We need a white six-axis collaborative arm that machine builders can bolt into their own cells to load parts and tend small machines. Most of them can't fit a big industrial robot, and their operators stand right beside it. It must carry 5 kg at 700 mm reach, repeat within ±0.1 mm and turn every joint at 150°/s or better. Base and tool should each turn at least 300° either way. One person has to lift it in, so keep it under 14 kg. Parked, it should fit in 700 mm of height and 350 mm front to back. Leave nothing outside for a sleeve to catch on. It must stop when it bumps someone, and it mustn't drop when the power is cut.

It stands upright on a bench with five M5 screws on a 110 mm circle at 60° steps. The sixth place, under the connectors, stays free; a 5 mm locating pin sits there, 57 mm from the centre. The tool face is ISO 9409-1-50-4-M6, and grippers need 24 V at 1 A and a serial line there. Our control box is separate: it gives 24 V DC, 500 W at most, through an M20 four-pin power connector, with an M12 four-pin one for signals. Rooms are dry and go up to 35 °C.

Plan on 1,000 a year. Builders will pay about €6,500 without the box, so parts and labour should land near €3,200. We're a metalworking shop with a small electronics line. Nobody here can lay up composites, and this volume won't pay for heavy production tooling.

The designer's answer:

## What 5 kg at 700 mm asks

The payload weighs 49 N, so at 700 mm it puts 34 Nm on the shoulder. The links and drives beyond it add an estimated 29 Nm, making 63 Nm. This joint sizes the arm, and every gram further out counts against it.

Repeatability rules out loose gears. A planetary gear with 3 arcminutes of play moves the tool 700 × 0.00087 = 0.6 mm.

## Folding without a sideways offset

| Choice | Option | Working | Verdict |
|---|---|---|---|
| Layout | Links that can't fold past each other | 267 + 764 = 1,031 mm upright | too tall |
| | Straight links, side by side | two Ø85 links need 85 mm of offset: 49 N × 0.085 m = 4 Nm of side load | loses |
| | Cranked links | axes step forward 53.5 and 77.5 mm; J1, J4 and J6 stay in one plane | chosen |
| Reducer | Planetary | 0.6 mm of play at the tool | loses |
| | Strain wave, 100:1 | no tooth play, hollow centre | chosen |
| Drive sizes | One size for all six | 1.4 kg more at the wrist, 0.58 m out: 8 Nm more at J2 | J2 has 1 Nm spare |
| | Three sizes, two of each | sizes 20, 17 and 14 | chosen |
| Link walls | 4 mm | 273 g per 100 mm of Ø85 tube | too heavy |
| | 2 mm in the upper arm's tube, 1.6 to 5 mm elsewhere | 140 g per 100 mm of that tube | chosen |

J2 to J3 is 289 mm, J3 to J5 is 351 mm and J5 to the tool face 123 mm. That is 764 mm stretched, so 700 mm is reached with the arm still bent. 

## Six joints against their loads

| Joint | Load, Nm | Motor through gear, Nm | Rated / peak, Nm | Brake at joint, Nm |
|---|---|---|---|---|
| J1 | 26 for the payload alone, to 180°/s in 0.3 s | 85 | 64 / 107 | 101 |
| J2 | 63 | 85 | 64 / 107 | 101 |
| J3 | 35 | 46 | 45 / 70 | 61 |
| J4 | 6, payload 123 mm off the axis | 46 | 45 / 70 | 61 |
| J5 | 7 | 14 | 14 / 36 | 30 |
| J6 | 2.5, payload 50 mm off the axis | 14 | 14 / 36 | 30 |

J2, J3 and J5 include estimated link weight. The circular spline is the output, so the motor turns 101 times per joint turn. Its torque counts at 70% efficiency: 1.2 × 101 × 0.7 = 85 Nm on size 20. Each brake holds at least 1.5 times these loads and is rated below the gear's peak.

At 180°/s the motor runs at 3,030 rpm and generates 0.068 × 317 = 21.6 V. At 150°/s it is 18 V, which leaves 6 V to drive current.

A crossed roller bearing in each gear unit carries the next link. Its tilt rating must be confirmed with the supplier.

## Cartridges that slide into closed links

Each drive is a cartridge, built and tested on the bench. The stator is bonded into a turned housing and the rotor onto a hollow shaft in two ball bearings. The wave generator pulls the shaft along its axis, so the front bearing's inner ring sits between a shoulder and a snap ring.

A closed link leaves no way to reach screws at its output end. Access covers would add seams and parts. Instead, a two-piece V clamp wedges the link's lip onto the output flange's 30° lip, using two M3 screws from outside. On size 20 the clamping force is an estimated 19 kN. With friction of 0.12 on two paths at 37.5 mm radius it holds 171 Nm, against a peak of 107 Nm. Sizes 17 and 14 hold an estimated 100 and 85 Nm, against peaks of 70 and 36. A dowel clocks each link.

## Power and data through the middle

500 W at 24 V is 20.8 A. Three 8 A contacts per pole carry 24 A at full rating; what they carry side by side in a warm link must be confirmed. An outside cable would snag, so thin cores run through a tube in each motor shaft: nine in J1 to J5, and the tool's four in J6. The tube turns with the output and shields them from the fast shaft.

Rubber grips at both ends keep twist off the plugs. At J4 the grips are 90 mm apart, and a full turn takes up (2π × 1.7)² / (2 × 90) = 0.6 mm of an outer core. Each core has 2.5 mm of slack.

A separate 24 V stop rail alone feeds the brake coils and gate drivers. When it opens, the motors go off and the brakes close, whatever the controllers do.

The price aim rules out six torque sensors. Motor current detects contact instead, which is less sensitive. One drive board design serves all six joints.

## How each piece is made

| Pieces | Material | Process, and what it asks |
|---|---|---|
| Five links | aluminium A356 | investment cast, painted white; walls 1.6 to 5 mm, thickest at the upper arm's hub and web; seats machined |
| Base flange, column | 6061-T6 | turned, drilled; the column's connector flat is milled |
| Connector block | 6061-T6 | milled flat, holes from one side |
| Clamp bands and J5 ring | 6061-T6 | turned as rings, split into like halves |
| Housings, bearing plates, output flanges, cable tubes | 6061-T6 | turned; running seats share the part's axis |
| Motor shafts | 7075-T6 | turned, flats milled |
| Tool hub, tool flange | 6061-T6 | turned, drilled; dowel slots, the collar's notches and the face's groove milled |
| Cable holders | 5052-H32 sheet | laser cut, flat |
| Drive and contact boards | FR4 | etched and assembled |
| Wrist cap | ABS | moulded; slides form two hooks |
| Contact gasket | closed-cell NBR foam | die cut |

Carbon links would save mass, but we can't lay them up. A die-casting tool can't draw a core out of a cranked hollow link, and its cost needs more volume. Investment casting gives closed links with thin walls.

Gears, motors, brakes, encoders, bearings, seals, connectors and screws are bought.

## Building and servicing from the base up

1. Build each cartridge, with its board and its own length of trunk.
2. Join column, base flange and connector block.
3. Plug in a cartridge, slide it in until its dowel enters the rim, and screw it down.
4. Draw the free plug through the next link, seat the link and close its band. Both splits must still pass a 0.6 mm feeler, which shows that the jaws haven't bottomed. Repeat steps 3 and 4 up to the wrist, then fit J6's cartridge.
5. Clamp the tool hub onto J6. Screw the contact board and its gasket to the tool flange, plug in the tool's lead and screw the flange to the hub. Snap in the wrist cap and store the zero positions.

Service reverses this order. A cable loop in each link gives slack to draw a cartridge out.

## Check against the brief

- **5 kg at 700 mm:** to be tested. J2 needs an estimated 63 Nm of its 64 with the payload's centre at 700 mm. If the thicker walls described below take it past 64, it needs a larger gear. Fully stretched, with that centre 50 mm off the face, it needs about 49 × 0.806 + 29 = 68 Nm, so software keeps the centre of a full payload within 700 mm.
- **±0.1 mm:** to be tested. A 17-bit step is 2π × 700 / 131,072 = 0.03 mm at the tool.
- **150°/s:** met by the drives, though the speed cap may forbid it beside people; with rated current it takes at most 18 + 9.4 × 0.2 = 20 V of the 24. The rated 180°/s takes up to 23.5 V, so reaching it under full load is to be tested.
- **300° at base and tool:** met, 360° each way. There are no hard stops, so software guards the cables. Their life in torsion is to be tested.
- **Under 14 kg:** met, 12.2 kg as drawn, which leaves 1.8 kg for thicker walls.
- **Parked size:** met, about 595 mm high and 308 mm deep, without the plugs of the supply cables.
- **Nothing outside to catch:** met on the moving links, which have no outside cable and only sunk screws. Missed at the base, where the two connectors and their cables stick out: they need a smooth cover, unless the buyer, still to be asked, takes them bare.
- **Stops on contact:** to be tested. With people in reach, the drives cap speed, and any torque beyond what load and motion need, at values found by measuring contact forces against ISO/TS 15066. That costs cycle time, and how much the buyer can spare is an open question.
- **Holds without power:** met at rest by brake rating; 101 Nm against 68 Nm at J2's worst. How far a moving arm sags while the brakes close is to be tested.
- **24 V, 500 W:** to be tested. J1, J2 and J3 at rated torque and 180°/s would give 543 W together and draw at least 543 / 0.7 = 776 W, so software limits the whole arm to 500 W.
- **Bench and connectors:** met: five M5 clearance holes on a 2 × 55 = 110 mm circle at 60° steps, a 5 mm pin hole 57 mm out at the sixth place, and four-pin M20 and M12 sockets above it.
- **Tool face:** met for the bolt circle, the dowel hole, the Ø31.5 recess and the Ø63 outer collar. With a plain Ø75 rim, a tool that centres on that collar wouldn't fit, so the rim steps back 6 mm. The eight screws to the hub cross the collar's edge. Their heads sink below its foot, and their notches and the face's groove take 8 × 6 + 2 × 5 = 58 mm of its 198 mm round; the rest still centres a tool.
- **Tool supply:** met, 24 V at 1.5 A and RS-485.
- **35 °C room:** to be tested. J2's winding loses 13.3² × 0.1 = 18 W at rated torque, and the shoulder may warm by 25 K. Derating would leave J2 too weak for a full load, so the arm pauses on its brakes to cool. At 35 + 25 = 60 °C the shoulder could burn a resting hand, so it pauses at 48 °C, which skin bears for ten minutes. That leaves 13 K of the 25, so in the hottest room J2 carries full loads for about half the time. Unless the buyer agrees to that, J2 needs a motor that loses less heat. The winding temperature that matches 48 °C outside is to be measured.
- **1,000 a year, no composites or heavy tooling:** the processes suit this; capacity is to be tested.
- **€3,200:** not costed; quotes and labour hours must be added up before release. One drive board design and no torque sensors serve it.

The main structural risk is fatigue in the cast links. Estimated local stress reaches 58 MPa with J1 at its rated torque, against a fatigue strength near 60, and 97 MPa at its peak; a crack could drop the arm, so the links miss a safe working life. The walls there must be thickened until the peak too stays well below 60 MPa, at the cost of more load on J2, which has only 1 Nm to spare and must be added up again. The first castings then need an endurance run.

The thicker walls aren't in the model that follows, and they hold up its release. So do the costing, the buyer's answer on the connectors' cover, and the measurements that set the caps on speed and torque and the pauses to cool.

design.py (build123d, millimetres) builds the pieces and their assembly, and ends with product, the parts list, where each made piece names the folder of its shop programs. Its other words: bodies: what moves as one, the first standing still; joins: how the copies of a body hold; joints: a tree, each at 0 in the pose drawn; after: joints that move first; couples: gears, screws, belts and cables; cables: drawn only; order: each copy with the way it comes from, and how far; show: about six seconds of the product at work; stands: false if it is held, hung or bolted down; mounted: what a wall, door or bench holds; yearly: how many are made in a year; spec: the ratings, loads, sizes and flows of such a product; drives: what moves each axis; tools: tool points with their payload; unit: two parts of one bought reducer or screw. Part 1 of 3:

FILE: design.py
"""Six-axis collaborative arm, 5 kg at 700 mm, in its folded zero pose: five hollow links and six joint cartridges of three sizes."""
import math
from collections import defaultdict
from dataclasses import dataclass
from functools import cache

from build123d import *


# ---------------------------------------------------------------- axes
J2_Z = 267
J3_X, J3_Z = 53.5, J2_Z + 284.5
J4_X, J5_Z = J3_X + 77.5, J3_Z - 342.5
J6_X, TOOL_Z = J4_X + 76, J5_Z - 97
J1_Z, J4_Z, J6_Z = 112, 424, 173  # the rim that each cartridge is screwed to
J2_Y, J3_Y, J5_Y = 42, 20, -14.5  # depths of the rims
ELBOW_TILT = 137.5  # from +Z toward +X: the elbow's web falls from J3 to its cross barrel
HEAD_TILT = 64  # the upper arm leans so far where it meets J3

# ---------------------------------------------------------------- fits and screws
PLAY, RUBBER_GRIP, EDGE, LEAD_IN = 0.04, 0.2, 0.3, 0.5  # on diameter: plain pilots and bonded seats, pressed rubber; broken edges and lead-ins
FIT, PRESS = 0.01, 0.01  # on diameter: the play of the seats that centre the wave generator, and the grip of the bearings' inner rings
PITCH = {2: 0.4, 2.5: 0.45, 3: 0.5, 4: 0.7, 6: 1}
CLEAR = {2: 2.4, 2.5: 2.9, 3: 3.4, 4: 4.5, 5: 5.5}
CAP_HEAD = {2: (3.8, 1.5), 2.5: (4.5, 2), 3: (5.5, 2.5), 4: (7, 3)}  # ISO 4762: head, key
SUNK_HEAD = {3: (6.72, 2)}  # ISO 10642: head, key
COUNTERBORE = {2: 4.3, 2.5: 5, 3: 6, 4: 8, 5: 9.5}
BEARINGS = {"6803": (17, 26, 5, 19.9), "6804": (20, 32, 7, 23.8)}  # bore, outside, width, inner ring's outside


def spaced(count, first=0):
    return tuple(first + 360 * k / count for k in range(count))


# ---------------------------------------------------------------- joint cartridges
# A cartridge stands along z: 0 is the rim of the link that holds it, the gear lies above, motor, brake and board below.
FLANGE_T, SPIGOT_H, FRONT_WALL_Z = 4.5, 1.5, 3  # motor housing
FLEX_FLANGE_T, FLEX_WALL = 3, 0.6
STACK_Z, END_TURNS, AIR_GAP = -2.5, 3.5, 0.5  # front face of the stator's laminations
PLATE_T, PLATE_SPIGOT, PLATE_BOSS_D, PLATE_LIP = 3, 2, 31, 1
PLATE_SCREWS, PLATE_SCREW_L = (15, 105, 195, 300), 8  # uneven, so the plate goes on one way only
REAR_BEARING, SPRING_H, SPRING_CLING = "6803", 1, 0.13
SHAFT_BORE, SHAFT_END_D, SHAFT_NOSE_D, SHAFT_FLAT, ROTOR_SEAT_D, ROTOR_STOP_D = 11.5, 16, 14, 7.2, 22, 25
CLIP_T, CLIP_GROOVE_D, CLIP_GROOVE_W = 1, 15.2, 1.1  # DIN 471, 16 x 1
SNAP_RINGS = {17: (16.4, 1.5), 20: (19.2, 1.75)}  # Seeger SW, without lugs, ahead of the front bearing; by shaft: the groove, and the ring's radial width
SNAP_T, SNAP_GAP, SNAP_GROOVE_W, SNAP_LAND = 1.2, 3, 1.3, 1.2  # the land lies ahead of the groove
SEAL_D, SEAL_W = 20, 3
TUBE_BORE, TUBE_D, TUBE_TAIL_D, TUBE_HEAD_D, TUBE_HEAD_H = 8, 10.5, 10, 12, 3
LINER_BORE, LINER_D, LINER_FLOAT, GRIP_BORE, GRIP_L, GRIP_LIP = 7, 7.8, 0.2, 4.6, 4, 1  # the tube's PTFE liner, and the rubber bushes that grip the trunk
TOOL_GRIP_BORE = 2.7  # J6's grips, for the four cores of the tool's lead
BUSH_D, BUSH_L, BUSH_PLAY = 12, 4, 0.1  # in the board: it steadies the tube's tail, and centres the encoder reader on its rings
SERVICE_R = 22  # brake screws, stand-offs and leads lie on one circle
BRAKE_SCREWS, BRAKE_GRIP, STANDOFFS, STANDOFF_H, STANDOFF_STUD = spaced(3, 30), 7.5, spaced(3, 60), 10, 5
BRAKE_HUB_D, BRAKE_HUB_AF, DISC_Z, DISC_T, DISC_GAP = 19.5, 17.5, -2.1, 2.4, 0.1  # the disc floats on the hub's two flats
DISC_PLAY = 0.3  # across the hub and its flats: 2 degrees each way at the motor, 0.02 at the braked joint
LEAD_ANGLE, LEAD_R, LEAD_NOTCH_R, LEAD_SLOT, LEAD_CORNER, LEAD_PITCH, GROMMET_WALL = 240, 21.5, 19.5, 9, 2, 2.5, 0.6
ENCODER_HUB, ENCODER_BACK, ENCODER_H, JOINT_RING_H, JOINT_HUB_D, JOINT_HUB_L = 3.5, 3.5, 5.5, 1.5, 16, 3.8  # into the brake; behind it; the two rings' common face
SET_SCREW_L, MOTOR_SET_Z, JOINT_SET_Z = 3, -2, -7.6
READER_D, READER_BORE, READER_T, READER_GAP, READER_POST_R, READER_POSTS = 38, 17, 1, 0.5, 15.5, (0, 180, 300)  # posts: angles on the board
BOARD_D, BOARD_T, BOARD_BORE, BOARD_HOLE = 56, 1.6, BUSH_D + 0.1, 2.7
HOLDER_T, HOLDER_ARM, HOLDER_BOSS_D = 1.5, 6, 14
HOLDER_TOP = BOARD_T + STANDOFF_H + HOLDER_T  # behind the drive board's underside
BUS_IN, BUS_OUT, MOTOR_SOCKET, BRAKE_SOCKET, HEAT_SOCKET = (18, 0), (18, 120), (11, LEAD_ANGLE), (23.5, 273), (24.5, 222)  # radius and angle
BUS_PITCH, MOTOR_PITCH, SMALL_PITCH, HEAT_PITCH, PIN_HOLE = 2.5, 3.5, 2, 1.25, 1.8
BUS_WAYS, BUS_PLUG_H, PLUG_H, SMALL_PLUG_H, HEAT_PLUG_H = 5, 15, 15.6, 8, 5.7  # heights of socket and plug, mated
KEEPER_SCREWS = spaced(2)  # keep the gear on the housing until the cartridge is in its link
DOWEL_D, DOWEL_HOLE, DOWEL_L, LINK_DOWEL_L, LINK_DOWEL_IN = 3, 3.02, 8, 12, 3.5  # pressed into one piece; a reamed slip fit in the other
DOWEL_SLOT = 3.6  # the length of a radial slot as wide as that hole: the pilot beside it centres, and the dowel only clocks
DOWEL_ANGLE, RIM_DOWEL_ANGLE = 0, 90  # on the output flange; on the motor housing
FLANGE_LIP_T, LIP_SLOPE = 2, 30  # the output flange's lip, which the band's groove wedges against the link's
JAW_GRIP, JAW_ROOM, BAND_GAP = (2, 1.3), 0.7, 0.2  # the band's jaws overlap the lips of flange and link so far, and can close so much further; along the axis it stands clear
HEAD_ROOM = 3.5  # counterbores for M3
OUTPUT_T, OUTPUT_SEAT, POCKET_D, POCKET_FLOOR = 7, 5.5, 18, 4  # the output flange, its screws' seats, and the pocket round its boss


@dataclass(frozen=True)
class Size:
    number: int  # of the strain wave gear
    skin: float
    band: float  # from the rim to the next link
    clamp_z: float  # the band's screws
    gear: float
    gear_w: float
    spline_w: float
    teeth_d: float
    ring_screws: tuple
    ring_screw_l: int
    spline_pcd: float
    spline_screws: tuple
    spline_screw_l: int
    pocket: float
    stator: float
    stator_bore: float
    stack: float
    bearing: str
    brake: float
    brake_w: float
    motor_nm: float  # lasting, at 3100 rpm
    motor_ohms: float  # lead to lead
    brake_nm: float  # through the gear it stays under the peak, and holds 1.5 times the load
    rated: float  # the lesser of the gear's lasting torque and what the motor gives through it at 70 %
    peak: float  # the gear's repeated peak
    gear_grams: tuple  # flexspline, circular spline, wave generator, outer ring, inner ring
    grams: tuple  # motor, brake
    lip_t: float = 2.5  # the lip on the next link's collar
    neck_wall: float = 1.5
    neck_radii: tuple = (0, 0)  # behind the lip, and under the link
    floor_drop: float = 0  # the collar's floor comes so far down inside the neck, and backs it
    floor_radius: float = 0

    ring_r = property(lambda s: s.gear / 2 - 3)
    ring_top = property(lambda s: FLANGE_T + s.gear_w)
    out = property(lambda s: s.ring_top + 0.5 + s.spline_w)  # the gear's output face
    spline = property(lambda s: s.gear - 20)
    spigot = property(lambda s: s.gear - 16)
    out_spigot = property(lambda s: s.teeth_d + 3)
    body = property(lambda s: s.stator + 8)
    wall_r = property(lambda s: s.stator / 2 + 2)
    plate_z = property(lambda s: -s.stack - 12)  # the bearing plate's back
    brake_z = property(lambda s: s.plate_z - s.brake_w)  # the brake's back
    board_z = property(lambda s: s.brake_z - STANDOFF_H)
    journal = property(lambda s: BEARINGS[s.bearing][0])  # the front bearing's bore
    snap_z = property(lambda s: FRONT_WALL_Z + BEARINGS[s.bearing][2])  # its front, where the snap ring lies
    wave_z = property(lambda s: s.ring_top - 3)  # the back of the wave generator's hub
    clip_z = property(lambda s: s.out - 4.4)  # its front, where the circlip lies
    hub = property(lambda s: s.spline_pcd + 8)  # the output flange's pilot, which the next link's collar sits on
    neck = property(lambda s: s.hub + 2 * s.neck_wall)  # the collar behind its lip
    flange_lip = property(lambda s: s.gear - 12)  # the heads of the gear's screws pass it
    flange_jaw = property(lambda s: s.flange_lip - 2 * JAW_GRIP[0])  # the band's two bores
    link_jaw = property(lambda s: s.neck + 2 * (s.neck_radii[0] + JAW_ROOM))
    collar = property(lambda s: s.link_jaw + 2 * JAW_GRIP[1])  # the link's lip
    collar_z = property(lambda s: s.out + 4)  # where the lips meet
    lip_top = property(lambda s: s.collar_z + s.lip_t)
    neck_top = property(lambda s: min(s.lip_top + 4 + s.neck_radii[1], s.band))
    floor_z = property(lambda s: s.band - s.floor_drop)
    passage = property(lambda s: s.spline_pcd - 8)


BIG = Size(number=20, skin=95, band=43, clamp_z=31, gear=90, gear_w=18, spline_w=8.5, teeth_d=51, ring_screws=spaced(12, 15), ring_screw_l=30,
           spline_pcd=62, spline_screws=spaced(16, 11.25), spline_screw_l=20, pocket=52,
           stator=70, stator_bore=40, stack=18, bearing="6804", brake=56, brake_w=14, motor_nm=1.2, motor_ohms=0.1, brake_nm=1.0, rated=64, peak=107,
           gear_grams=(70, 110, 85, 230, 235), grams=(330, 170), lip_t=3, neck_wall=2.5, neck_radii=(0.5, 2), floor_drop=2.5, floor_radius=1.5)
MID = Size(number=17, skin=85, band=42, clamp_z=30, gear=80, gear_w=16, spline_w=7.5, teeth_d=43, ring_screws=spaced(12, 15), ring_screw_l=28,
           spline_pcd=54, spline_screws=spaced(16, 11.25), spline_screw_l=18, pocket=44,
           stator=60, stator_bore=36, stack=15, bearing="6804", brake=50, brake_w=12, motor_nm=0.65, motor_ohms=0.2, brake_nm=0.6, rated=45, peak=70,
           gear_grams=(58, 72, 50, 170, 158), grams=(200, 120))
SMALL = Size(number=14, skin=75, band=34.5, clamp_z=26, gear=70, gear_w=14, spline_w=6.5, teeth_d=36, ring_screws=spaced(8, 22.5), ring_screw_l=25,
             spline_pcd=44, spline_screws=spaced(8, 22.5), spline_screw_l=18, pocket=34,
             stator=50, stator_bore=30, stack=8, bearing="6803", brake=50, brake_w=10, motor_nm=0.2, motor_ohms=0.6, brake_nm=0.3, rated=14, peak=36,
             gear_grams=(48, 43, 27, 125, 97), grams=(90, 100))
SIZES = (BIG, MID, SMALL)
RATIO, JOINT_SPEED, PAYLOAD, MOTOR_KT = 100, 180, 5, 0.068  # Nm/A: full speed takes 21.6 V


@dataclass(frozen=True)
class Axis6:
    name: str
    size: Size
    rim: tuple
    way: tuple  # toward the output
    fixed_x: tuple  # where the drive's incoming bus socket lies
    out_x: tuple  # where the output's dowel lies
    band_turn: float
    on: str
    moves: str
    range: tuple
    unfold: tuple = ()  # the joint that opens the folded arm, and how far, before this one has room for its whole range

    fixed = property(lambda j: Plane(j.rim, j.fixed_x, j.way).location)
    output = property(lambda j: Plane(j.rim, j.out_x, j.way).location)


def leaning(tilt):
    return math.sin(math.radians(tilt)), 0, math.cos(math.radians(tilt))


X, Y, Z, DOWN = (1, 0, 0), (0, 1, 0), (0, 0, 1), (0, 0, -1)
JOINTS = J1, J2, J3, J4, J5, J6 = (
    Axis6("J1", BIG, (0, 0, J1_Z), Z, X, X, 0, "base", "shoulder", (-360, 360)),
    Axis6("J2", BIG, (0, J2_Y, J2_Z), Y, DOWN, Z, 0, "shoulder", "upper arm", (-117, 116), ("J3", -165)),
    Axis6("J3", MID, (J3_X, J3_Y, J3_Z), Y, leaning(HEAD_TILT + 180), leaning(ELBOW_TILT), 47.5, "upper arm", "elbow", (-219, 10), ("J2", -40)),
    Axis6("J4", MID, (J4_X, 0, J4_Z), DOWN, Y, X, -35, "elbow", "forearm", (-360, 360), ("J3", -90)),
    Axis6("J5", SMALL, (J4_X, J5_Y, J5_Z), Y, Z, X, 0, "forearm", "wrist", (-97, 180), ("J3", -90)),
    Axis6("J6", SMALL, (J6_X, 0, J6_Z), DOWN, leaning(270), X, 0, "wrist", "tool", (-360, 360)))

# ---------------------------------------------------------------- links, bands, base and tool
RIM_H, RIM_PLATE, RIM_BOSS_D, COLLAR_WALL = 9, 4, 7, 3
STOUT_FLOOR, SHOULDER_FILLET = 5, 4  # the floors over J1, J2 and J3 take the arm's moment out to the skin
SEAM, BAND_SKIRT, BAND_RIB, CLAMP_IN, CLAMP_SEAT, CLAMP_SCREW_L, RECESS_W = 0.5, 1.5, 4, 4.5, 8, 16, 6
BAND_SPLIT = 2  # the room that the halves have to close
J5_LIP, J5_LIP_BORE, J5_RING_D = 24.5, 70.5, SMALL.skin  # the forearm covers the J5 gear, and only a narrow dark ring shows
WRIST_TOP, WRIST_CORNER = 244, 16
CAP_D, CAP_PLAY, CAP_SEAT_Z = 60, 0.3, 240  # the cap over J6's drive
CAP_BORE, CAP_LEDGE_Z, HOOK_W, HOOK_T, HOOK_BARB = 56, 236, 6, 1.1, 0.35
CAP_FOOT, HOOK_ROOT = 1.1, 0.5  # the cap's foot, which stops short of the hooks' roots so that no lump sinks there
BASE_D, BASE_T, BASE_BORE, BASE_SPIGOT_H = 126, 8, 66, 2
BENCH_R, BENCH_HOLES, BENCH_SEAT, BENCH_DOWEL = 55, (0, 60, 120, 240, 300), 4.5, (-57, 5)
COLUMN_R, COLUMN_SCREWS, COLUMN_SCREW_L, COLUMN_SEAT = 43.25, (0, 45, 90, 135, 225, 270, 315), 12, 4.5
BLOCK_X, BLOCK_T, BLOCK_W, BLOCK_H, BLOCK_ROOF, ROOF_ANGLE, BLOCK_SCREW_L = -40.5, 10, 50, 41, 5, 30, 16
BLOCK_SCREWS = [(y, BASE_T + (BLOCK_H - BLOCK_ROOF) / 2 + z) for y in (-20.5, 20.5) for z in (-13, 13)]
SOCKET_Z, POWER_SOCKET, SIGNAL_SOCKET = 28, (8, 20), (-13, 12)  # y and thread, pitch 1
# The tool face is ISO 9409-1-50-4-M6. Heights are in the J6 cartridge's frame.
TOOL_FACE, TOOL_PLATE_T, TOOL_POCKET = J6_Z - TOOL_Z, 13, 58
TOOL_HUB_D, TOOL_HUB_TOP, HUB_DOWEL_ANGLE = 70, SMALL.band + 6, 90
TOOL_BORE, TOOL_R, TOOL_HOLES, TOOL_DOWEL = 31.5, 25, spaced(4, 45), (90, 6, 6)  # dowel: angle, diameter, depth
TOOL_THREAD, TOOL_DRILL = 10, 12  # the M6 holes are blind, so nothing gets in by them
TOOL_COLLAR_D, TOOL_COLLAR_H = 63, 6  # the standard's outer collar; the tool screws' heads notch its edge and lie below its foot
TOOL_SCREW_R, TOOL_SCREWS, TOOL_SCREW_L = 32, spaced(8, 22.5), 16
TOOL_GROOVE_W, TOOL_GROOVE_H = 5, 3
SIDE_HOLE_Z, SIDE_THREAD = TOOL_FACE - TOOL_COLLAR_H - 5, 4  # M3 in the flange's rim, one beside each tool screw
CONTACT_D, CONTACT_R, CONTACT_HOLE, CONTACT_SCREWS, CONTACT_PITCH, CONTACT_PINS, CONTACT_H = 46, 20, 2.2, spaced(4, 22.5), 2.54, 7, 7.5
CONTACT_SPACER, SPACER_D, CONTACT_SCREW_L = 1, 4, 8  # the pins' tips lie 6.5 behind the face, under the 6 of the ISO recess
GASKET_BORE, GASKET_D, GASKET_T = 30, 50, 1.5  # between contact board and flange; the spacers leave it squeezed by a third
TOOL_SOCKET, TOOL_PLUG = (-9, 9.5), (10.4, 12, 5.5)  # the middle of the side-entry socket with its plug, and its size


# ---------------------------------------------------------------- helpers
def polar(r, angle, z=0):
    return r * math.cos(math.radians(angle)), r * math.sin(math.radians(angle)), z


def circle_of(r, angles, z=0):
    return [Pos(*polar(r, a, z)) for a in angles]


def radial(r, angles, z):
    """Places on a cylinder, with z pointing out of it."""
    return [Rot(0, 0, a) * Pos(r, 0, z) * Rot(0, 90, 0) for a in angles]


FLIP = Rot(180, 0, 0)
UP, HANGING = (Align.CENTER, Align.CENTER, Align.MIN), (Align.CENTER, Align.CENTER, Align.MAX)


def chamfered(corners):
    """An outline of (diameter, z) or (diameter, z, chamfer) as points (radius, z)."""
    points, out = [(c[0] / 2, c[1]) for c in corners], []
    for k, c in enumerate(corners):
        p = points[k]
        if len(c) == 2:
            out.append(p)
        else:
            out += [tuple(a + (b - a) * c[2] / math.dist(p, q) for a, b in zip(p, q)) for q in (points[k - 1], points[(k + 1) % len(points)])]
    return out


def half_section(corners):
    return Face(Wire.make_polygon([(r, 0, z) for r, z in chamfered(corners)]))


def ring(inside, outside, z0, z1, edge=0):
    return [(d, z, edge) if edge and d else (d, z) for d, z in ((inside, z0), (outside, z0), (outside, z1), (inside, z1))]


def turned(corners, radii=()):
    """radii: (diameter, z, radius) of the corners that are rounded."""
    face = half_section(corners)
    for d, z, radius in radii:
        if radius:
            face = face.fillet_2d(radius, face.vertices().sort_by_distance((d / 2, 0, z))[:1])
    return Solid.revolve(face, 360, Axis.Z)


def drill(places, d, depth):
    """Holes into the part that is being built, each along -z of its place."""
    add([at * Solid.make_cylinder(d / 2, depth, Plane.XY.offset(-depth)) for at in places], mode=Mode.SUBTRACT)


def dowel_slot(r, angle, z, height):
    """Lies along the radius, and rises from z."""
    with BuildSketch(Plane.XY.offset(z), mode=Mode.PRIVATE) as slot:
        with PolarLocations(r, 1, angle):
            SlotOverall(DOWEL_SLOT, DOWEL_HOLE)
    extrude(slot.sketch, amount=height, mode=Mode.SUBTRACT)


def tap_drill_depth(thread, depth):
    return depth + 3 * PITCH[thread]


def tap(places, thread, depth):
    """Blind threads, with the tap drill's hole under them."""
    drill(places, thread, depth)
    drill(places, thread - PITCH[thread], tap_drill_depth(thread, depth))


def counterbore(places, thread, seat, depth):
    drill(places, CLEAR[thread], depth)
    drill(places, COUNTERBORE[thread], seat)


def countersink(places, thread, sunk, depth):
    """For a head that lies so far under the face."""
    mouth, clear = SUNK_HEAD[thread][0] + 2 * sunk, CLEAR[thread]
    add([at * turned([(0, 0.5), (mouth + 1, 0.5), (clear, (clear - mouth) / 2), (clear, -depth), (0, -depth)]) for at in places], mode=Mode.SUBTRACT)


# ---------------------------------------------------------------- the skin of the five cast links
# A row is one section: two opposite points of it (x, y, z), its half width, the tilt of that width from X toward -Z,
# how full its two halves are (2 is an ellipse), and the angle at which its outline starts.
def row(a, b, half, x=0, full=(2, 2), start=0):
    """A section of a link that lies in the plane at x; a and b are (y, z)."""
    return (x, *a), (x, *b), half, 0, full, start


def slanted(a, b, half, about, tilt, full=(2, 2)):
    """A section of a link that lies in the plane leaning by tilt through the axis at about (x, z); a and b are (y, distance up that plane)."""
    s, c = math.sin(math.radians(tilt)), math.cos(math.radians(tilt))
    return *((about[0] + d * s, y, about[1] + d * c) for y, d in (a, b)), half, tilt, full, 0


AT_J3, AT_J5 = (J3_X, J3_Z), (J4_X, J5_Z)
SHOULDER_ROWS = [
    row((47.5, J1_Z + BIG.band), (-47.5, J1_Z + BIG.band), 47.5), row((47.5, 168), (-47.5, 172), 47.5), row((47, 186), (-48, 200), 47.5),
    row((35, 202), (-51, 234), 47), row((25, 211), (-58, 268), 48), row((25, 218), (-53, 309), 49),
    row((28, 219.5), (-20, 316), 48), row((34, 219.5), (14, 314.5), 47.5), row((J2_Y, 219.5), (J2_Y, 314.5), 47.5)]
UPPER_ARM_ROWS = [
    row((J2_Y + BIG.band, 314.5), (J2_Y + BIG.band, 219.5), 47.5), row((87, 314.5), (96, 219.5), 47.5), row((89, 315), (112, 220), 47.5),  # hub
    row((90, 317), (118, 240), 47, full=(2, 2.2)), row((90, 320), (118, 285), 46.5, full=(2.4, 2.6)), row((90, 323), (118, 345), 46.5, full=(2.4, 2.8)),  # web
    row((88, 327), (118, 395), 46, full=(2, 2.3)), row((81, 329), (109, 417), 46), row((66, 329), (84, 418), 45.5),
    row((36, 329), (58, 418), 45.5), row((0, 329), (48, 418), 45.5), row((-38, 332), (43, 420), 46),  # cross barrel
    row((-46, 368), (42.5, 426), 44.5), row((-43, 408), (42.5, 436), 42.5), row((-43, 448), (42, 455), 42.5),  # tube
    ((0, -48, 486), (0, 27, 484), 42.5, 3, (2, 2), 0), ((4, -55, 518), (4, 9, 508), 41.5, 24, (2, 2), 0), ((25, -60, 540), (15, 9, 527), 42, 50, (2, 2), 0),  # neck
    *[slanted(a, b, half, AT_J3, HEAD_TILT) for a, b, half in [
        ((-63, 12), (10, -43), 43.5), ((-52, 40), (11, -42.5), 44), ((-20, 43.5), (13, -42.5), 43.5), ((4, 42.5), (16, -42.5), 42.5), ((J3_Y, 42.5), (J3_Y, -42.5), 42.5)]]]
ELBOW_ROWS = [
    *[slanted(a, b, half, AT_J3, ELBOW_TILT, full) for a, b, half, full in [
        ((J3_Y + MID.band, 42.5), (J3_Y + MID.band, -42.5), 42.5, (2, 2)), ((65, 42.5), (74, -42.5), 42.5, (2, 2)), ((68, 43), (92, -42), 42.5, (2, 2)),  # hub
        ((71, 46), (99, -22), 42, (2, 2.2)), ((72, 53), (99, 25), 42, (2.6, 2.8)), ((72, 63), (99, 90), 42, (2.6, 2.8)),  # web
        ((71, 70), (99, 136), 42, (2, 2.2)), ((66, 73), (92, 155), 41.5, (2, 2)), ((58, 73.5), (70, 156), 41.5, (2, 2))]],
    *[((J4_X, *a), (J4_X, *b), half, 180, (2, 2), 180 - ELBOW_TILT) for a, b, half in [  # cross barrel
        ((49, 508), (49, 427), 41.5), ((10, 509), (45, 427), 42), ((-36, 507), (43, 427), 42.5), ((-43, 472), (42.5, 426.5), 42.5),
        ((-42.5, 442), (42.5, 425.5), 42.5), ((-42.5, J4_Z), (42.5, J4_Z), 42.5)]]]
FOREARM_ROWS = [row(a, b, half, J4_X, full) for a, b, half, full in [
    ((42.5, J4_Z - MID.band), (-42.5, J4_Z - MID.band), 42.5, (2, 2)), ((42.5, 370), (-42.5, 372), 42.5, (2, 2)), ((42, 355), (-44, 359), 42.5, (2, 2)),
    ((12, 340), (-57, 342), 42, (2, 2.1)), ((-27, 320), (-74, 320), 39, (2.4, 2.4)), ((-50, 295), (-83, 295), 37.5, (3, 2.8)),  # crank
    ((-55, 270), (-85, 265), 37.5, (3, 2.8)), ((-55, 256), (-85, 228), 37.5, (2.6, 2.7)), ((-53, 249), (-85, 190), 37.5, (2, 2.2)),  # blade
    ((-48, 246.5), (-79, 172), 37.5, (2, 2)), ((-38, 246.2), (-58, 171.8), 37.2, (2, 2)), ((-20, 246.2), (-26, 171.8), 37.2, (2, 2)),  # barrel
    ((J5_Y + J5_LIP, 246.2), (J5_Y + J5_LIP, 171.8), 37.2, (2, 2))]]
NECK_ROWS = [slanted(a, b, half, AT_J5, 90, full) for a, b, half, full in [
    ((J5_Y + SMALL.band, 37.5), (J5_Y + SMALL.band, -37.5), 37.5, (2, 2)), ((21.5, 37.5), (30, -37.5), 37.5, (2, 2)), ((23, 38), (49, -37), 37.5, (2, 2)),
    ((23.5, 39), (55, -20), 37, (2, 2.2)), ((22, 40), (54, 12), 34.5, (2.2, 2.6)), ((14, 42), (49, 42), 32.5, (2.8, 2.8)),
    ((2, 52), (41, 66), 32.5, (3, 3)), ((0, 70), (30, 86), 27, (2.8, 2.8))]]

# The wall at each row: thin in the round parts, thicker where a flat web, its hub or a neck's crease carries the moment
LIGHT_WALL, WALL, STOUT_WALL, WEB_WALL, UPPER_WEB_WALL = 1.6, 2, 2.5, 3, 5
WALLS = {"Shoulder": [STOUT_WALL] * 9, "Upper arm": [UPPER_WEB_WALL] * 8 + [WEB_WALL] * 3 + [WALL] * 6 + [STOUT_WALL] * 4 + [WALL] * 2,
         "Elbow": [WEB_WALL] * 10 + [WALL] * 5, "Forearm": [LIGHT_WALL] * 5 + [WALL] * 5 + [LIGHT_WALL] * 3, "Wrist": [LIGHT_WALL] * 8}


def outline(a, b, half, tilt, full, start, count=24):
    """Points round one section."""
    middle, across = (Vector(a) + Vector(b)) / 2, Vector(math.cos(math.radians(tilt)), 0, -math.sin(math.radians(tilt)))
    points = []
    for k in range(count):
        turn = math.radians(90 + start + 360 * k / count)
        c, s = math.cos(turn), math.sin(turn)
        n = full[c < 0]
        points.append(middle + ((Vector(a) - middle) * c + across * (half * s)) / (abs(c) ** n + abs(s) ** n) ** (1 / n))
    return points


def closed_curve(points):
    """Two splines through the points, tangent where they meet; their unequal paces make the loft keep the points' order."""
    n, twice = len(points), points + points
    way = lambda i: ((twice[i + 1] - twice[i - 1]) * 8 - twice[i + 2] + twice[i - 2]) / 12
    return Wire([Edge.make_spline(twice[i:i + n // 2 + 1], [way(i) / pace, way(i + n // 2) / pace], parameters=[pace * k for k in range(n // 2 + 1)], scale=False)
                 for pace, i in ((1, 0), (2, n // 2))])


def limb(rows, walls=None, steps=3):
    """A smooth solid that starts and ends in the outer rows and is drawn toward those between (a cubic B-spline), so it never ripples. With walls, one a row: the room inside, which runs past both ends."""
    net = [outline(*r) for r in rows]
    net = [[p * 2 - q for p, q in zip(net[0], net[1])], *net, [p * 2 - q for p, q in zip(net[-1], net[-2])]]
    sections = []
    for k in range((len(rows) - 1) * steps + 1):
        span = min(k // steps, len(rows) - 2)
        t = k / steps - span
        blend = lambda weights: [sum((p * w for p, w in zip(four, weights)), Vector()) for four in zip(*net[span:span + 4])]
        shares = ((1 - t) ** 3 / 6, (3 * t ** 3 - 6 * t * t + 4) / 6, (-3 * t ** 3 + 3 * t * t + 3 * t + 1) / 6, t ** 3 / 6)
        points = blend(shares)
        if walls:
            wall = sum(w * share for w, share in zip((walls[0], *walls, walls[-1])[span:span + 4], shares))
            along = blend((-(1 - t) ** 2, 3 * t * t - 4 * t, -3 * t * t + 2 * t + 1, t * t))
            normals = [(points[(i + 1) % len(points)] - points[i - 1]).cross(v).normalized() for i, v in enumerate(along)]
            if k in (0, (len(rows) - 1) * steps):
                flat = (points[6] - points[0]).cross(points[12] - points[0]).normalized()
                normals = [(n - flat * n.dot(flat)).normalized() for n in normals]
                points = [p + flat * math.copysign(wall, flat.dot(sum(along, Vector())) * (k - 0.5)) for p in points]
            inward = math.copysign(wall, normals[0].dot(points[12] - points[0]))
            points = [p + n * inward for p, n in zip(points, normals)]
        sections.append(closed_curve(points))
    return Solid.make_loft(sections)


# ---------------------------------------------------------------- links: each has a collar on one joint's output and a rim for the next cartridge
LINKS = {"Shoulder": (SHOULDER_ROWS, J1, J2), "Upper arm": (UPPER_ARM_ROWS, J2, J3), "Elbow": (ELBOW_ROWS, J3, J4),
         "Forearm": (FOREARM_ROWS, J4, J5), "Wrist": (NECK_ROWS, J5, J6)}


def wrist_barrel(wall=0.0):
    """The upright barrel that holds J6, with its rounded top."""
    r, corner = SMALL.skin / 2 - wall, WRIST_CORNER - wall
    face = half_section(ring(0, 2 * r, J6_Z, WRIST_TOP - wall))
    face = face.fillet_2d(corner, [v for v in face.vertices() if v.X > 1 and v.Z > J5_Z + 2])
    return Pos(J6_X, 0) * Solid.revolve(face, 360, Axis.Z)


@cache
def link_skin(name):
    skin = limb(LINKS[name][0])
    return skin.fuse(wrist_barrel()) if name == "Wrist" else skin


def floor_top(j):
    return j.size.band + (STOUT_FLOOR if j in (J1, J2, J3) else COLLAR_WALL)


def collar_floor(j):
    """Closes the link over its collar; in the shoulder it runs out into the skin in a fillet."""
    s, top = j.size, floor_top(j)
    if j is not J1:
        return turned(ring(0, s.skin - 2, 0, top))
    wall, rise = s.skin - 2 * STOUT_WALL + 1, top + SHOULDER_FILLET + 1
    return turned([(0, 0), (s.skin - 2, 0), (s.skin - 2, rise), (wall, rise), (wall, top), (0, top)], [(wall, top, SHOULDER_FILLET)])


@cache
def link_room(name):
    """The hollow that the core leaves, between the collar's floor and the rim."""
    rows, start, end = LINKS[name]
    room = limb(rows, WALLS[name])
    room = room.fuse(wrist_barrel(LIGHT_WALL)) if name == "Wrist" else room
    a, b = start.size, end.size
    room = room.cut(start.output * collar_floor(start))
    if end is J2:
        return room.cut(end.fixed * turned([(0, a.band), (b.skin + 4, a.band), (b.skin + 4, -RIM_H), (b.skin - 1, -RIM_H - 6), (b.body - 2, -RIM_H), (0, -RIM_H)]))
    rims = [end.fixed * light_rim(b, a.band)]
    if name == "Wrist":
        rims.append(Pos(J6_X, 0) * turned(ring(CAP_BORE - 2, SMALL.skin - 7, CAP_LEDGE_Z, WRIST_TOP)))
    return room.cut(*rims)


def light_rim(s, height):
    """The rims beyond the shoulder are a thin ring with a boss under each screw."""
    with BuildPart() as rim:
        revolve(half_section(ring(0, s.skin + 4, -RIM_PLATE, height)), Axis.Z)
        with BuildSketch(Plane.XY.offset(-RIM_PLATE)):
            with Locations(*(Rot(0, 0, a) * Pos(s.ring_r + RIM_BOSS_D / 2 - 0.5, 0) for a in s.ring_screws)):
                SlotCenterToCenter(RIM_BOSS_D, RIM_BOSS_D)
        extrude(amount=RIM_PLATE - RIM_H - 1.5)
    return rim.part


def collar_bore(j):
    s, past = j.size, floor_top(j) + 1
    return turned([(0, s.collar_z - 1), (s.hub + 2 + 2 * LEAD_IN, s.collar_z - 1), (s.hub, s.collar_z + LEAD_IN), (s.hub, s.floor_z), (s.passage, s.floor_z), (s.passage, past), (0, past)],
                  [(s.hub, s.floor_z, s.floor_radius)])


def rim_bore(s):
    return [(0, 1), (s.body + 2 + 2 * LEAD_IN, 1), (s.body, -LEAD_IN), (s.body, -RIM_H - 5), (0, -RIM_H - 5)]


def ring_thread(s):
    return s.ring_screw_l - s.ring_top + 1


def collar_groove(j, at):
    """The groove behind the collar's lip, and the hole for the dowel that clocks the link."""
    s = j.size
    radii = [(s.neck, z, radius) for z, radius in zip((s.lip_top, s.neck_top), s.neck_radii)]
    add(at * turned(ring(s.neck, s.collar + 1, s.lip_top, s.neck_top), radii), mode=Mode.SUBTRACT)
    drill([at * p * FLIP for p in circle_of(s.spline_pcd / 2, [DOWEL_ANGLE], s.floor_z)], DOWEL_HOLE, floor_top(j) - s.floor_z + 0.5)


RIM_DOWEL_DEPTH = DOWEL_L - FLANGE_T + 1


def make_link(name):
    _, start, end = LINKS[name]
    a, b = start.size, end.size
    with BuildPart() as link:
        add(link_skin(name))
        add(start.output * turned(ring(0, a.collar, a.collar_z, a.band + 1)))
        add(link_room(name), mode=Mode.SUBTRACT)
        add(start.output * collar_bore(start), mode=Mode.SUBTRACT)
        if end is J5:
            drill([end.fixed * Pos(0, 0, J5_LIP + 1)], J5_LIP_BORE, J5_LIP + 1)
        if end is J6:
            drill([Pos(J6_X, 0, WRIST_TOP + 1)], CAP_BORE, WRIST_TOP + 2 - CAP_LEDGE_Z)
            drill([Pos(J6_X, 0, WRIST_TOP + 1)], CAP_D, WRIST_TOP + 1 - CAP_SEAT_Z)
        add(end.fixed * turned(rim_bore(b)), mode=Mode.SUBTRACT)
        tap([end.fixed * p for p in circle_of(b.ring_r, b.ring_screws)], 3, ring_thread(b))
        drill([end.fixed * p for p in circle_of(b.ring_r, [RIM_DOWEL_ANGLE])], DOWEL_HOLE, RIM_DOWEL_DEPTH)
        collar_groove(start, start.output)
    return link.part


def make_shoulder():
    return make_link("Shoulder")


def make_upper_arm():
    return make_link("Upper arm")


def make_elbow():
    return make_link("Elbow")


def make_forearm():
    return make_link("Forearm")


def make_wrist():
    return make_link("Wrist")


HOOK_X, HOOK_CATCH = CAP_BORE / 2 - 0.3, CAP_LEDGE_Z - CAP_SEAT_Z - 0.05  # the hooks' outer faces, and their barbs
HOOK_BACK = (HOOK_X - HOOK_T, HOOK_ROOT), (HOOK_X - HOOK_T + 0.12, HOOK_CATCH - 2)  # with 1 degree of draft


def make_wrist_cap():
    """The top of the wrist's barrel; two hooks catch under the ledge. Its seat lies on z = 0."""
    barb, rim, top = CAP_BORE / 2 + HOOK_BARB, CAP_D - CAP_PLAY, HOOK_ROOT + 1.5
    with BuildPart() as cap:
        add(Pos(-J6_X, 0, -CAP_SEAT_Z) * wrist_barrel().cut(wrist_barrel(LIGHT_WALL)))
        Cylinder(rim / 2, WRIST_CORNER, align=UP, mode=Mode.INTERSECT)
        revolve(half_section([(rim - 2 * CAP_FOOT, 0), (rim, 0), (rim, CAP_FOOT), (rim - 4 * CAP_FOOT, CAP_FOOT)]), Axis.Z)
        Box(CAP_D, 2 * HOOK_W, HOOK_ROOT, align=UP, mode=Mode.SUBTRACT)
        with BuildSketch(Plane.XZ):
            Polygon(*HOOK_BACK, (HOOK_X, HOOK_CATCH - 2), (barb, HOOK_CATCH - 0.4), (barb, HOOK_CATCH), (HOOK_X, HOOK_CATCH), (HOOK_X, HOOK_ROOT),
                    (CAP_D / 2 - 1, HOOK_ROOT), (HOOK_X, top), (HOOK_X - HOOK_T - 0.1, top), align=None)
            mirror(about=Plane.YZ)
        extrude(amount=HOOK_W / 2, both=True)
    return cap.part


# ---------------------------------------------------------------- bands: two like halves make a V clamp, whose groove wedges a link's lip onto the output flange's
# On size 20, two M3 of grade 12.9 at 2 Nm press the lips together with about 19 kN: that holds 170 Nm of torque by friction, and 350 Nm of tilt.
# The others take 1.3 Nm for 12.5 kN: 100 Nm of torque on size 17, and 85 Nm on size 14.
# Closing by JAW_ROOM draws the lips 0.4 together, where their three sizes and the squeeze ask 0.2. Once tight, each split must still pass a feeler of 0.6: then no jaw has landed.
def flank_z(s, d):
    """The sloping underside of the output flange's lip, at a diameter."""
    return s.collar_z - FLANGE_LIP_T - (s.flange_lip - d) / 2 * math.tan(math.radians(LIP_SLOPE))


def band_outline(s, narrow=False):
    inside, top, high = s.skin - 2 * BAND_SKIRT, s.band - BAND_GAP, s.neck_top - s.neck_radii[1] / 2 - BAND_GAP
    low = J5_LIP + SEAM if narrow else s.clamp_z - BAND_RIB
    jaws = [(s.link_jaw, high, EDGE), (s.link_jaw, s.collar_z), (s.flange_jaw, s.collar_z), (s.flange_jaw, low, EDGE)]
    if narrow:
        return [(J5_RING_D, low, EDGE), (J5_RING_D, top, EDGE), *jaws]
    return [(inside, SEAM), (s.skin, SEAM, EDGE), (s.skin, top, EDGE), *([(inside, top), (inside, high)] if high < top else []), *jaws, (inside, low)]


def band_groove(s):
    mouth, root = s.flange_jaw - 2 * EDGE, s.collar + 2 * JAW_ROOM
    return [(mouth, flank_z(s, mouth)), (root, flank_z(s, root)), (root, s.lip_top), (mouth, s.lip_top)]


def clamp_screw(s, narrow=False):
    """Radius and height of the two screws that cross the split."""
    return (s.skin / 2 - CLAMP_IN, s.clamp_z) if not narrow else (J5_RING_D / 2 - CLAMP_IN, (J5_LIP + SEAM + s.band - BAND_GAP) / 2)


CLAMP_THREAD = CLAMP_SCREW_L - CLAMP_SEAT + BAND_SPLIT / 2 + 1  # deep enough with the split shut


@cache
def make_band_half(s, narrow=False):
    r, z = clamp_screw(s, narrow)
    with BuildPart() as half:
        revolve(half_section(band_outline(s, narrow)), Axis.Z)
        revolve(half_section(band_groove(s)), Axis.Z, mode=Mode.SUBTRACT)
        split(bisect_by=Plane((0, BAND_SPLIT / 2, 0), z_dir=Y), keep=Keep.TOP)
        with BuildSketch(Plane.XZ.offset(-CLAMP_SEAT)):
            with Locations((r + RECESS_W, z)):
                SlotCenterToCenter(2 * RECESS_W, RECESS_W)
        extrude(amount=-s.skin / 2, mode=Mode.SUBTRACT)
        drill([Pos(r, CLAMP_SEAT, z) * Rot(-90, 0, 0)], CLEAR[3], CLAMP_SEAT)
        tap([Pos(-r, BAND_SPLIT / 2, z) * Rot(90, 0, 0)], 3, CLAMP_THREAD)
    return half.part


# ---------------------------------------------------------------- base
BASE_OUTLINE = [(BASE_BORE, 0, LEAD_IN), (BASE_D, 0, LEAD_IN), (BASE_D, BASE_T, LEAD_IN), (BIG.body - PLAY, BASE_T),
                (BIG.body - PLAY, BASE_T + BASE_SPIGOT_H, LEAD_IN), (BASE_BORE, BASE_T + BASE_SPIGOT_H, LEAD_IN)]
COLUMN_OUTLINE = [(BIG.body, BASE_T, LEAD_IN), (BIG.skin, BASE_T, EDGE), (BIG.skin, J1_Z, EDGE), (BIG.body, J1_Z, LEAD_IN)]
COLUMN_THREAD = COLUMN_SCREW_L - BASE_T + COLUMN_SEAT + 1


def facing_back(x, y, z):
    return Pos(x, y, z) * Rot(0, -90, 0)


def make_base_flange():
    with BuildPart() as flange:
        revolve(half_section(BASE_OUTLINE), Axis.Z)
        counterbore(circle_of(BENCH_R, BENCH_HOLES, BASE_T), 5, BENCH_SEAT, BASE_T)  # five M5 to the bench
        drill([Pos(BENCH_DOWEL[0], 0, BASE_T)], BENCH_DOWEL[1], BASE_T)
        counterbore([p * FLIP for p in circle_of(COLUMN_R, COLUMN_SCREWS)], 4, COLUMN_SEAT, BASE_T)
    return flange.part


def make_column():
    with BuildPart() as column:
        revolve(half_section(COLUMN_OUTLINE), Axis.Z)
        with Locations((BLOCK_X, 0, BASE_T)):
            Box(BLOCK_T, BIG.skin, BLOCK_H, align=(Align.MAX, Align.CENTER, Align.MIN), mode=Mode.SUBTRACT)
        for y, thread in (POWER_SOCKET, SIGNAL_SOCKET):
            drill([facing_back(BLOCK_X, y, SOCKET_Z)], thread + 1, BLOCK_T)
        drill([facing_back(BLOCK_X, y, z) for y, z in BLOCK_SCREWS], 3, BLOCK_T)
        tap(circle_of(BIG.ring_r, BIG.ring_screws, J1_Z), 3, ring_thread(BIG))
        drill(circle_of(BIG.ring_r, [RIM_DOWEL_ANGLE], J1_Z), DOWEL_HOLE, RIM_DOWEL_DEPTH)
        tap([p * FLIP for p in circle_of(COLUMN_R, COLUMN_SCREWS, BASE_T)], 4, COLUMN_THREAD)
    return column.part


def make_connector_block():
    """Its back lies on z = 0; x runs up the column, from the base flange."""
    with BuildPart() as block:
        with BuildSketch():
            Rectangle(BLOCK_H, BLOCK_W, align=(Align.MIN, Align.CENTER))
        extrude(amount=BLOCK_T)
        chamfer(block.edges().group_by(Axis.Z)[-1].sort_by(Axis.X)[:3], EDGE)
        split(bisect_by=Plane((BLOCK_H - BLOCK_ROOF, 0, BLOCK_T), z_dir=leaning(ROOF_ANGLE)), keep=Keep.BOTTOM)
        for y, thread in (POWER_SOCKET, SIGNAL_SOCKET):
            drill([Pos(SOCKET_Z - BASE_T, y, BLOCK_T)], thread, BLOCK_T)
        countersink([Pos(z - BASE_T, y, BLOCK_T) for y, z in BLOCK_SCREWS], 3, 0, BLOCK_T)
    return block.part


# ---------------------------------------------------------------- the cartridge's made pieces
def housing_outline(s):
    _, outside, width, _ = BEARINGS[s.bearing]
    back, seat, top = s.plate_z + PLATE_T, FRONT_WALL_Z + width, FLANGE_T + SPIGOT_H
    return [(s.stator, back, LEAD_IN), (s.body - PLAY, back, LEAD_IN), (s.body - PLAY, 0), (s.gear, 0, EDGE), (s.gear, FLANGE_T, EDGE), (s.spigot - FIT, FLANGE_T),
            (s.spigot - FIT, top, LEAD_IN), (outside + 5, top), (outside + 5, seat + 1.5, EDGE), (outside - 3, seat + 1.5), (outside - 3, seat), (outside + FIT, seat),
            (outside + FIT, FRONT_WALL_Z, LEAD_IN), (s.stator - 3, FRONT_WALL_Z), (s.stator - 3, STACK_Z), (s.stator, STACK_Z)]


PLATE_THREAD = PLATE_SCREW_L - PLATE_T + 1


@cache
def make_motor_housing(s):
    with BuildPart() as housing:
        revolve(half_section(housing_outline(s)), Axis.Z)
        drill(circle_of(s.ring_r, s.ring_screws, FLANGE_T), CLEAR[3], FLANGE_T)
        drill(circle_of(s.ring_r, KEEPER_SCREWS, FLANGE_T), 3, FLANGE_T)
        drill(circle_of(s.ring_r, [RIM_DOWEL_ANGLE], FLANGE_T), DOWEL_D, FLANGE_T)
        tap([p * FLIP for p in circle_of(s.wall_r, PLATE_SCREWS, s.plate_z + PLATE_T)], 2, PLATE_THREAD)
    return housing.part

def plate_outline(s):
    _, outside, width, _ = BEARINGS[REAR_BEARING]
    z, top = s.plate_z, s.plate_z + PLATE_LIP + SPRING_H + width
    return [(outside - 3, z, EDGE), (s.body - 0.4, z, LEAD_IN), (s.body - 0.4, z + PLATE_T), (s.stator - 2 * FIT, z + PLATE_T), (s.stator - 2 * FIT, z + PLATE_T + PLATE_SPIGOT, LEAD_IN),
            (PLATE_BOSS_D, z + PLATE_T + PLATE_SPIGOT), (PLATE_BOSS_D, top, EDGE), (outside + 2 * FIT, top, LEAD_IN), (outside + 2 * FIT, z + PLATE_LIP), (outside - 3, z + PLATE_LIP)]


def lead_notch(angle, grow=0.0):
    """Open to the rim in plate, brake and board, so the motor's leads are laid in with their plugs on."""
    return Rot(0, 0, angle) * Pos(LEAD_NOTCH_R - grow, 0) * RectangleRounded(BOARD_D / 2, LEAD_SLOT + 2 * grow, LEAD_CORNER + grow, align=(Align.MIN, Align.CENTER), mode=Mode.PRIVATE)


@cache
def make_bearing_plate(s):
    with BuildPart() as plate:
        revolve(half_section(plate_outline(s)), Axis.Z)
        drill(circle_of(s.wall_r, PLATE_SCREWS, s.plate_z + PLATE_T), CLEAR[2], PLATE_T)
        drill(circle_of(SERVICE_R, BRAKE_SCREWS, s.plate_z + PLATE_T + PLATE_SPIGOT), 2.5, PLATE_T + PLATE_SPIGOT)
        with BuildSketch(Plane.XY.offset(s.plate_z)):
            add(lead_notch(LEAD_ANGLE))
        extrude(amount=PLATE_T + PLATE_SPIGOT, mode=Mode.SUBTRACT)
    return plate.part


def shaft_outline(s):
    front, _, _, front_ring = BEARINGS[s.bearing]
    rear, _, rear_w, rear_ring = BEARINGS[REAR_BEARING]
    tail, hub, nose, end = s.brake_z - ENCODER_BACK, s.plate_z + PLATE_LIP + SPRING_H, s.out - 2, s.out + 2
    shoulder, stop, seat, past = hub + rear_w, STACK_Z + 1, STACK_Z - s.stack - 1, s.snap_z + SNAP_GROOVE_W + SNAP_LAND
    return [(SHAFT_BORE, tail, EDGE), (SHAFT_END_D - PLAY, tail, LEAD_IN), (SHAFT_END_D - PLAY, hub), (rear + PRESS, hub + 1), (rear + PRESS, shoulder),
            (math.floor(rear_ring * 2) / 2, shoulder), (math.floor(rear_ring * 2) / 2, seat), (ROTOR_SEAT_D - PLAY, seat, LEAD_IN), (ROTOR_SEAT_D - PLAY, stop),
            (ROTOR_STOP_D, stop), (ROTOR_STOP_D, FRONT_WALL_Z - 1.5), (math.floor(front_ring * 2) / 2, FRONT_WALL_Z - 1.5), (math.floor(front_ring * 2) / 2, FRONT_WALL_Z),
            (front + PRESS, FRONT_WALL_Z), (front + PRESS, past), (front - 0.1, past + 0.5), (front - 0.1, s.wave_z), (SHAFT_END_D - FIT, s.wave_z), (SHAFT_END_D - FIT, nose, EDGE),
            (SHAFT_NOSE_D, nose), (SHAFT_NOSE_D, end, LEAD_IN), (SHAFT_BORE, end, EDGE)]


def shaft_flats(s):
    """From and to: the flats that drive the wave generator, and the hubs of brake and encoder."""
    return (s.wave_z + 1, s.out - 1), (s.brake_z - ENCODER_BACK - 1, s.plate_z)


def shaft_grooves(s):
    """Shaft, root, from and to: the grooves for the wave generator's circlip and the front bearing's snap ring."""
    return (SHAFT_END_D, CLIP_GROOVE_D, s.clip_z, s.clip_z + CLIP_GROOVE_W), (s.journal, SNAP_RINGS[s.journal][0], s.snap_z, s.snap_z + SNAP_GROOVE_W)


@cache
def make_motor_shaft(s):
    with BuildPart() as shaft:
        revolve(half_section(shaft_outline(s)), Axis.Z)
        for d, root, z0, z1 in shaft_grooves(s):
            revolve(half_section(ring(root, d + 1, z0, z1)), Axis.Z, mode=Mode.SUBTRACT)
        for z0, z1 in shaft_flats(s):
            with Locations((SHAFT_FLAT, 0, z0)):
                Box(SHAFT_END_D, SHAFT_END_D, z1 - z0, align=(Align.MIN, Align.CENTER, Align.MIN), mode=Mode.SUBTRACT)
    return shaft.part


def output_outline(s):
    low, top = s.out - SPIGOT_H, s.out + OUTPUT_T
    heel = s.flange_lip - 2 * (flank_z(s, s.flange_lip) - s.out) / math.tan(math.radians(LIP_SLOPE))
    return [(SEAL_D, low, LEAD_IN), (s.out_spigot - 2 * FIT, low, LEAD_IN), (s.out_spigot - 2 * FIT, s.out), (heel, s.out), (s.flange_lip, flank_z(s, s.flange_lip)),
            (s.flange_lip, s.collar_z), (s.hub - 2 * FIT, s.collar_z), (s.hub - 2 * FIT, top, LEAD_IN), (TUBE_HEAD_D, top, EDGE), (TUBE_HEAD_D, top - TUBE_HEAD_H), (TUBE_D, top - TUBE_HEAD_H),
            (TUBE_D, low + SEAL_W + 1), (SEAL_D - 3, low + SEAL_W + 1), (SEAL_D - 3, low + SEAL_W), (SEAL_D, low + SEAL_W)]


@cache
def make_output_flange(s):
    """Lies on the circular spline with flange sealant; with the shaft seal it shuts the gear's grease in."""
    top = s.out + OUTPUT_T
    with BuildPart() as flange:
        revolve(half_section(output_outline(s)), Axis.Z)
        counterbore(circle_of(s.spline_pcd / 2, s.spline_screws, top), 3, OUTPUT_T - OUTPUT_SEAT, OUTPUT_T)
        drill(circle_of(s.spline_pcd / 2, [DOWEL_ANGLE], top), DOWEL_D, LINK_DOWEL_IN)
        revolve(half_section(ring(POCKET_D, s.pocket, s.out + POCKET_FLOOR, top)), Axis.Z, mode=Mode.SUBTRACT)
    return flange.part


def tube_ends(s):
    return s.board_z - BUSH_L - 0.5, s.out + OUTPUT_T


def tube_outline(s):
    (tail, top), step = tube_ends(s), s.brake_z - ENCODER_H + JOINT_RING_H
    return [(TUBE_BORE, tail, EDGE), (TUBE_TAIL_D - PLAY, tail, EDGE), (TUBE_TAIL_D - PLAY, step), (TUBE_D - PLAY, step), (TUBE_D - PLAY, top - TUBE_HEAD_H),
            (TUBE_HEAD_D - PLAY, top - TUBE_HEAD_H, EDGE), (TUBE_HEAD_D - PLAY, top), (TUBE_BORE, top, LEAD_IN)]


@cache
def make_cable_tube(s):
    with BuildPart() as tube:
        revolve(half_section(tube_outline(s)), Axis.Z)
    return tube.part


def on_board(angle):
    """An angle of the cartridge on the drive board, which lies face down with its notch toward +y."""
    return 90 + LEAD_ANGLE - angle


BOARD_HOLES = tuple(on_board(a) for a in STANDOFFS)


@cache
def make_drive_board():
    with BuildPart() as board:
        with BuildSketch():
            Circle(BOARD_D / 2)
            Circle(BOARD_BORE / 2, mode=Mode.SUBTRACT)
            add(lead_notch(on_board(LEAD_ANGLE)), mode=Mode.SUBTRACT)
        extrude(amount=BOARD_T)
        drill(circle_of(SERVICE_R, BOARD_HOLES, BOARD_T), BOARD_HOLE, BOARD_T)
        drill([Pos(k * MOTOR_PITCH, MOTOR_SOCKET[0], BOARD_T) for k in (-1, 0, 1)], PIN_HOLE, BOARD_T)
    return board.part


@cache
def make_cable_holder():
    """Stands over the drive board and carries the grip that keeps the trunk's twist off the plug."""
    with BuildPart() as holder:
        with BuildSketch() as star:
            Circle(HOLDER_BOSS_D / 2)
            with Locations(*(Rot(0, 0, a) * Pos(SERVICE_R / 2, 0) for a in BOARD_HOLES)):
                SlotCenterToCenter(SERVICE_R, HOLDER_ARM)
            fillet(star.vertices().sort_by_distance((0, 0, 0))[:2 * len(BOARD_HOLES)], 2)
        extrude(amount=HOLDER_T)
        drill([Pos(0, 0, HOLDER_T)], TUBE_BORE, HOLDER_T)
        drill(circle_of(SERVICE_R, BOARD_HOLES, HOLDER_T), CLEAR[2.5], HOLDER_T)
    return holder.part


# ---------------------------------------------------------------- tool end
TOOL_HUB_OUTLINE = [(SMALL.hub, SMALL.collar_z, LEAD_IN), (SMALL.collar, SMALL.collar_z), (SMALL.collar, SMALL.band), (TOOL_HUB_D - 2 * FIT, SMALL.band, EDGE),
                    (TOOL_HUB_D - 2 * FIT, TOOL_HUB_TOP, LEAD_IN), (TOOL_POCKET, TOOL_HUB_TOP, EDGE), (TOOL_POCKET, SMALL.band + COLLAR_WALL),
                    (SMALL.passage, SMALL.band + COLLAR_WALL, EDGE), (SMALL.passage, SMALL.band), (SMALL.hub, SMALL.band)]
TOOL_FLANGE_OUTLINE = [(TOOL_HUB_D, SMALL.band + SEAM, LEAD_IN), (SMALL.skin, SMALL.band + SEAM, LEAD_IN), (SMALL.skin, TOOL_FACE - TOOL_COLLAR_H, 1),
                       (TOOL_COLLAR_D, TOOL_FACE - TOOL_COLLAR_H), (TOOL_COLLAR_D, TOOL_FACE, LEAD_IN), (TOOL_BORE, TOOL_FACE, 1),
                       (TOOL_BORE, TOOL_FACE - TOOL_PLATE_T, EDGE), (TOOL_POCKET, TOOL_FACE - TOOL_PLATE_T), (TOOL_POCKET, TOOL_HUB_TOP, EDGE), (TOOL_HUB_D, TOOL_HUB_TOP)]
HUB_DOWEL_DEPTH, CONTACT_THREAD = DOWEL_L / 2 + 1, 7


def make_tool_hub():
    """Sits on J6 as a link's collar does, and takes the tool flange's eight screws"""
    with BuildPart() as hub:
        revolve(half_section(TOOL_HUB_OUTLINE), Axis.Z)
        drill(circle_of(TOOL_SCREW_R, TOOL_SCREWS, TOOL_HUB_TOP), 3, TOOL_HUB_TOP - SMALL.band)
        drill(circle_of(TOOL_SCREW_R, [HUB_DOWEL_ANGLE], TOOL_HUB_TOP), DOWEL_D, DOWEL_L / 2)
        collar_groove(J6, Location())
        dowel_slot(SMALL.spline_pcd / 2, DOWEL_ANGLE, SMALL.band, COLLAR_WALL)
    return hub.part


def make_tool_flange():
    with BuildPart() as flange:
        revolve(half_section(TOOL_FLANGE_OUTLINE), Axis.Z)
        with BuildSketch(Plane.YZ):
            with Locations((0, TOOL_FACE)):
                SlotOverall(2 * TOOL_GROOVE_H, TOOL_GROOVE_W, rotation=90)
        extrude(amount=SMALL.skin / 2, both=True, mode=Mode.SUBTRACT)
        drill(circle_of(TOOL_R, TOOL_HOLES, TOOL_FACE), 6, TOOL_THREAD)
        drill(circle_of(TOOL_R, TOOL_HOLES, TOOL_FACE), 6 - PITCH[6], TOOL_DRILL)
        drill(circle_of(TOOL_R, TOOL_DOWEL[:1], TOOL_FACE), *TOOL_DOWEL[1:])
        drill(circle_of(CONTACT_R, CONTACT_SCREWS, TOOL_FACE), 2 - PITCH[2], TOOL_PLATE_T)
        drill([p * FLIP for p in circle_of(CONTACT_R, CONTACT_SCREWS, TOOL_FACE - TOOL_PLATE_T)], 2, CONTACT_THREAD)
        dowel_slot(TOOL_SCREW_R, HUB_DOWEL_ANGLE, TOOL_HUB_TOP, HUB_DOWEL_DEPTH)
        tap(radial(SMALL.skin / 2, TOOL_HOLES, SIDE_HOLE_Z), 3, SIDE_THREAD)
        counterbore(circle_of(TOOL_SCREW_R, TOOL_SCREWS, TOOL_FACE), 3, TOOL_COLLAR_H + HEAD_ROOM, TOOL_FACE - TOOL_HUB_TOP)
    return flange.part


def make_contact_board():
    with BuildPart() as board:
        with BuildSketch():
            Circle(CONTACT_D / 2)
        extrude(amount=BOARD_T)
        drill(circle_of(CONTACT_R, CONTACT_SCREWS, BOARD_T), CONTACT_HOLE, BOARD_T)
    return board.part


def make_contact_gasket():
    """Closed-cell NBR sponge, at its free thickness. It seals the flange's bore to the board, and each screw's hole too."""
    with BuildPart() as gasket:
        with BuildSketch():
            Circle(GASKET_D / 2)
            Circle(GASKET_BORE / 2, mode=Mode.SUBTRACT)
        extrude(amount=GASKET_T)
        drill(circle_of(CONTACT_R, CONTACT_SCREWS, GASKET_T), SPACER_D, GASKET_T)
    return gasket.part


# ---------------------------------------------------------------- bought: the strain wave gear unit (hat type)
def ring_holes(s):
    drill(circle_of(s.ring_r, s.ring_screws + KEEPER_SCREWS, s.ring_top), CLEAR[3], s.gear_w)


def o_ring_bore(s):
    return s.spigot + 2


def raceway(s, gap):
    """The crossed rollers, as a ridge on the inner ring."""
    d, z = s.spline + 3 + gap, (FLANGE_T + FLEX_FLANGE_T + s.ring_top) / 2
    return [(d, z - 2.5), (d + 5, z), (d, z + 2.5)]
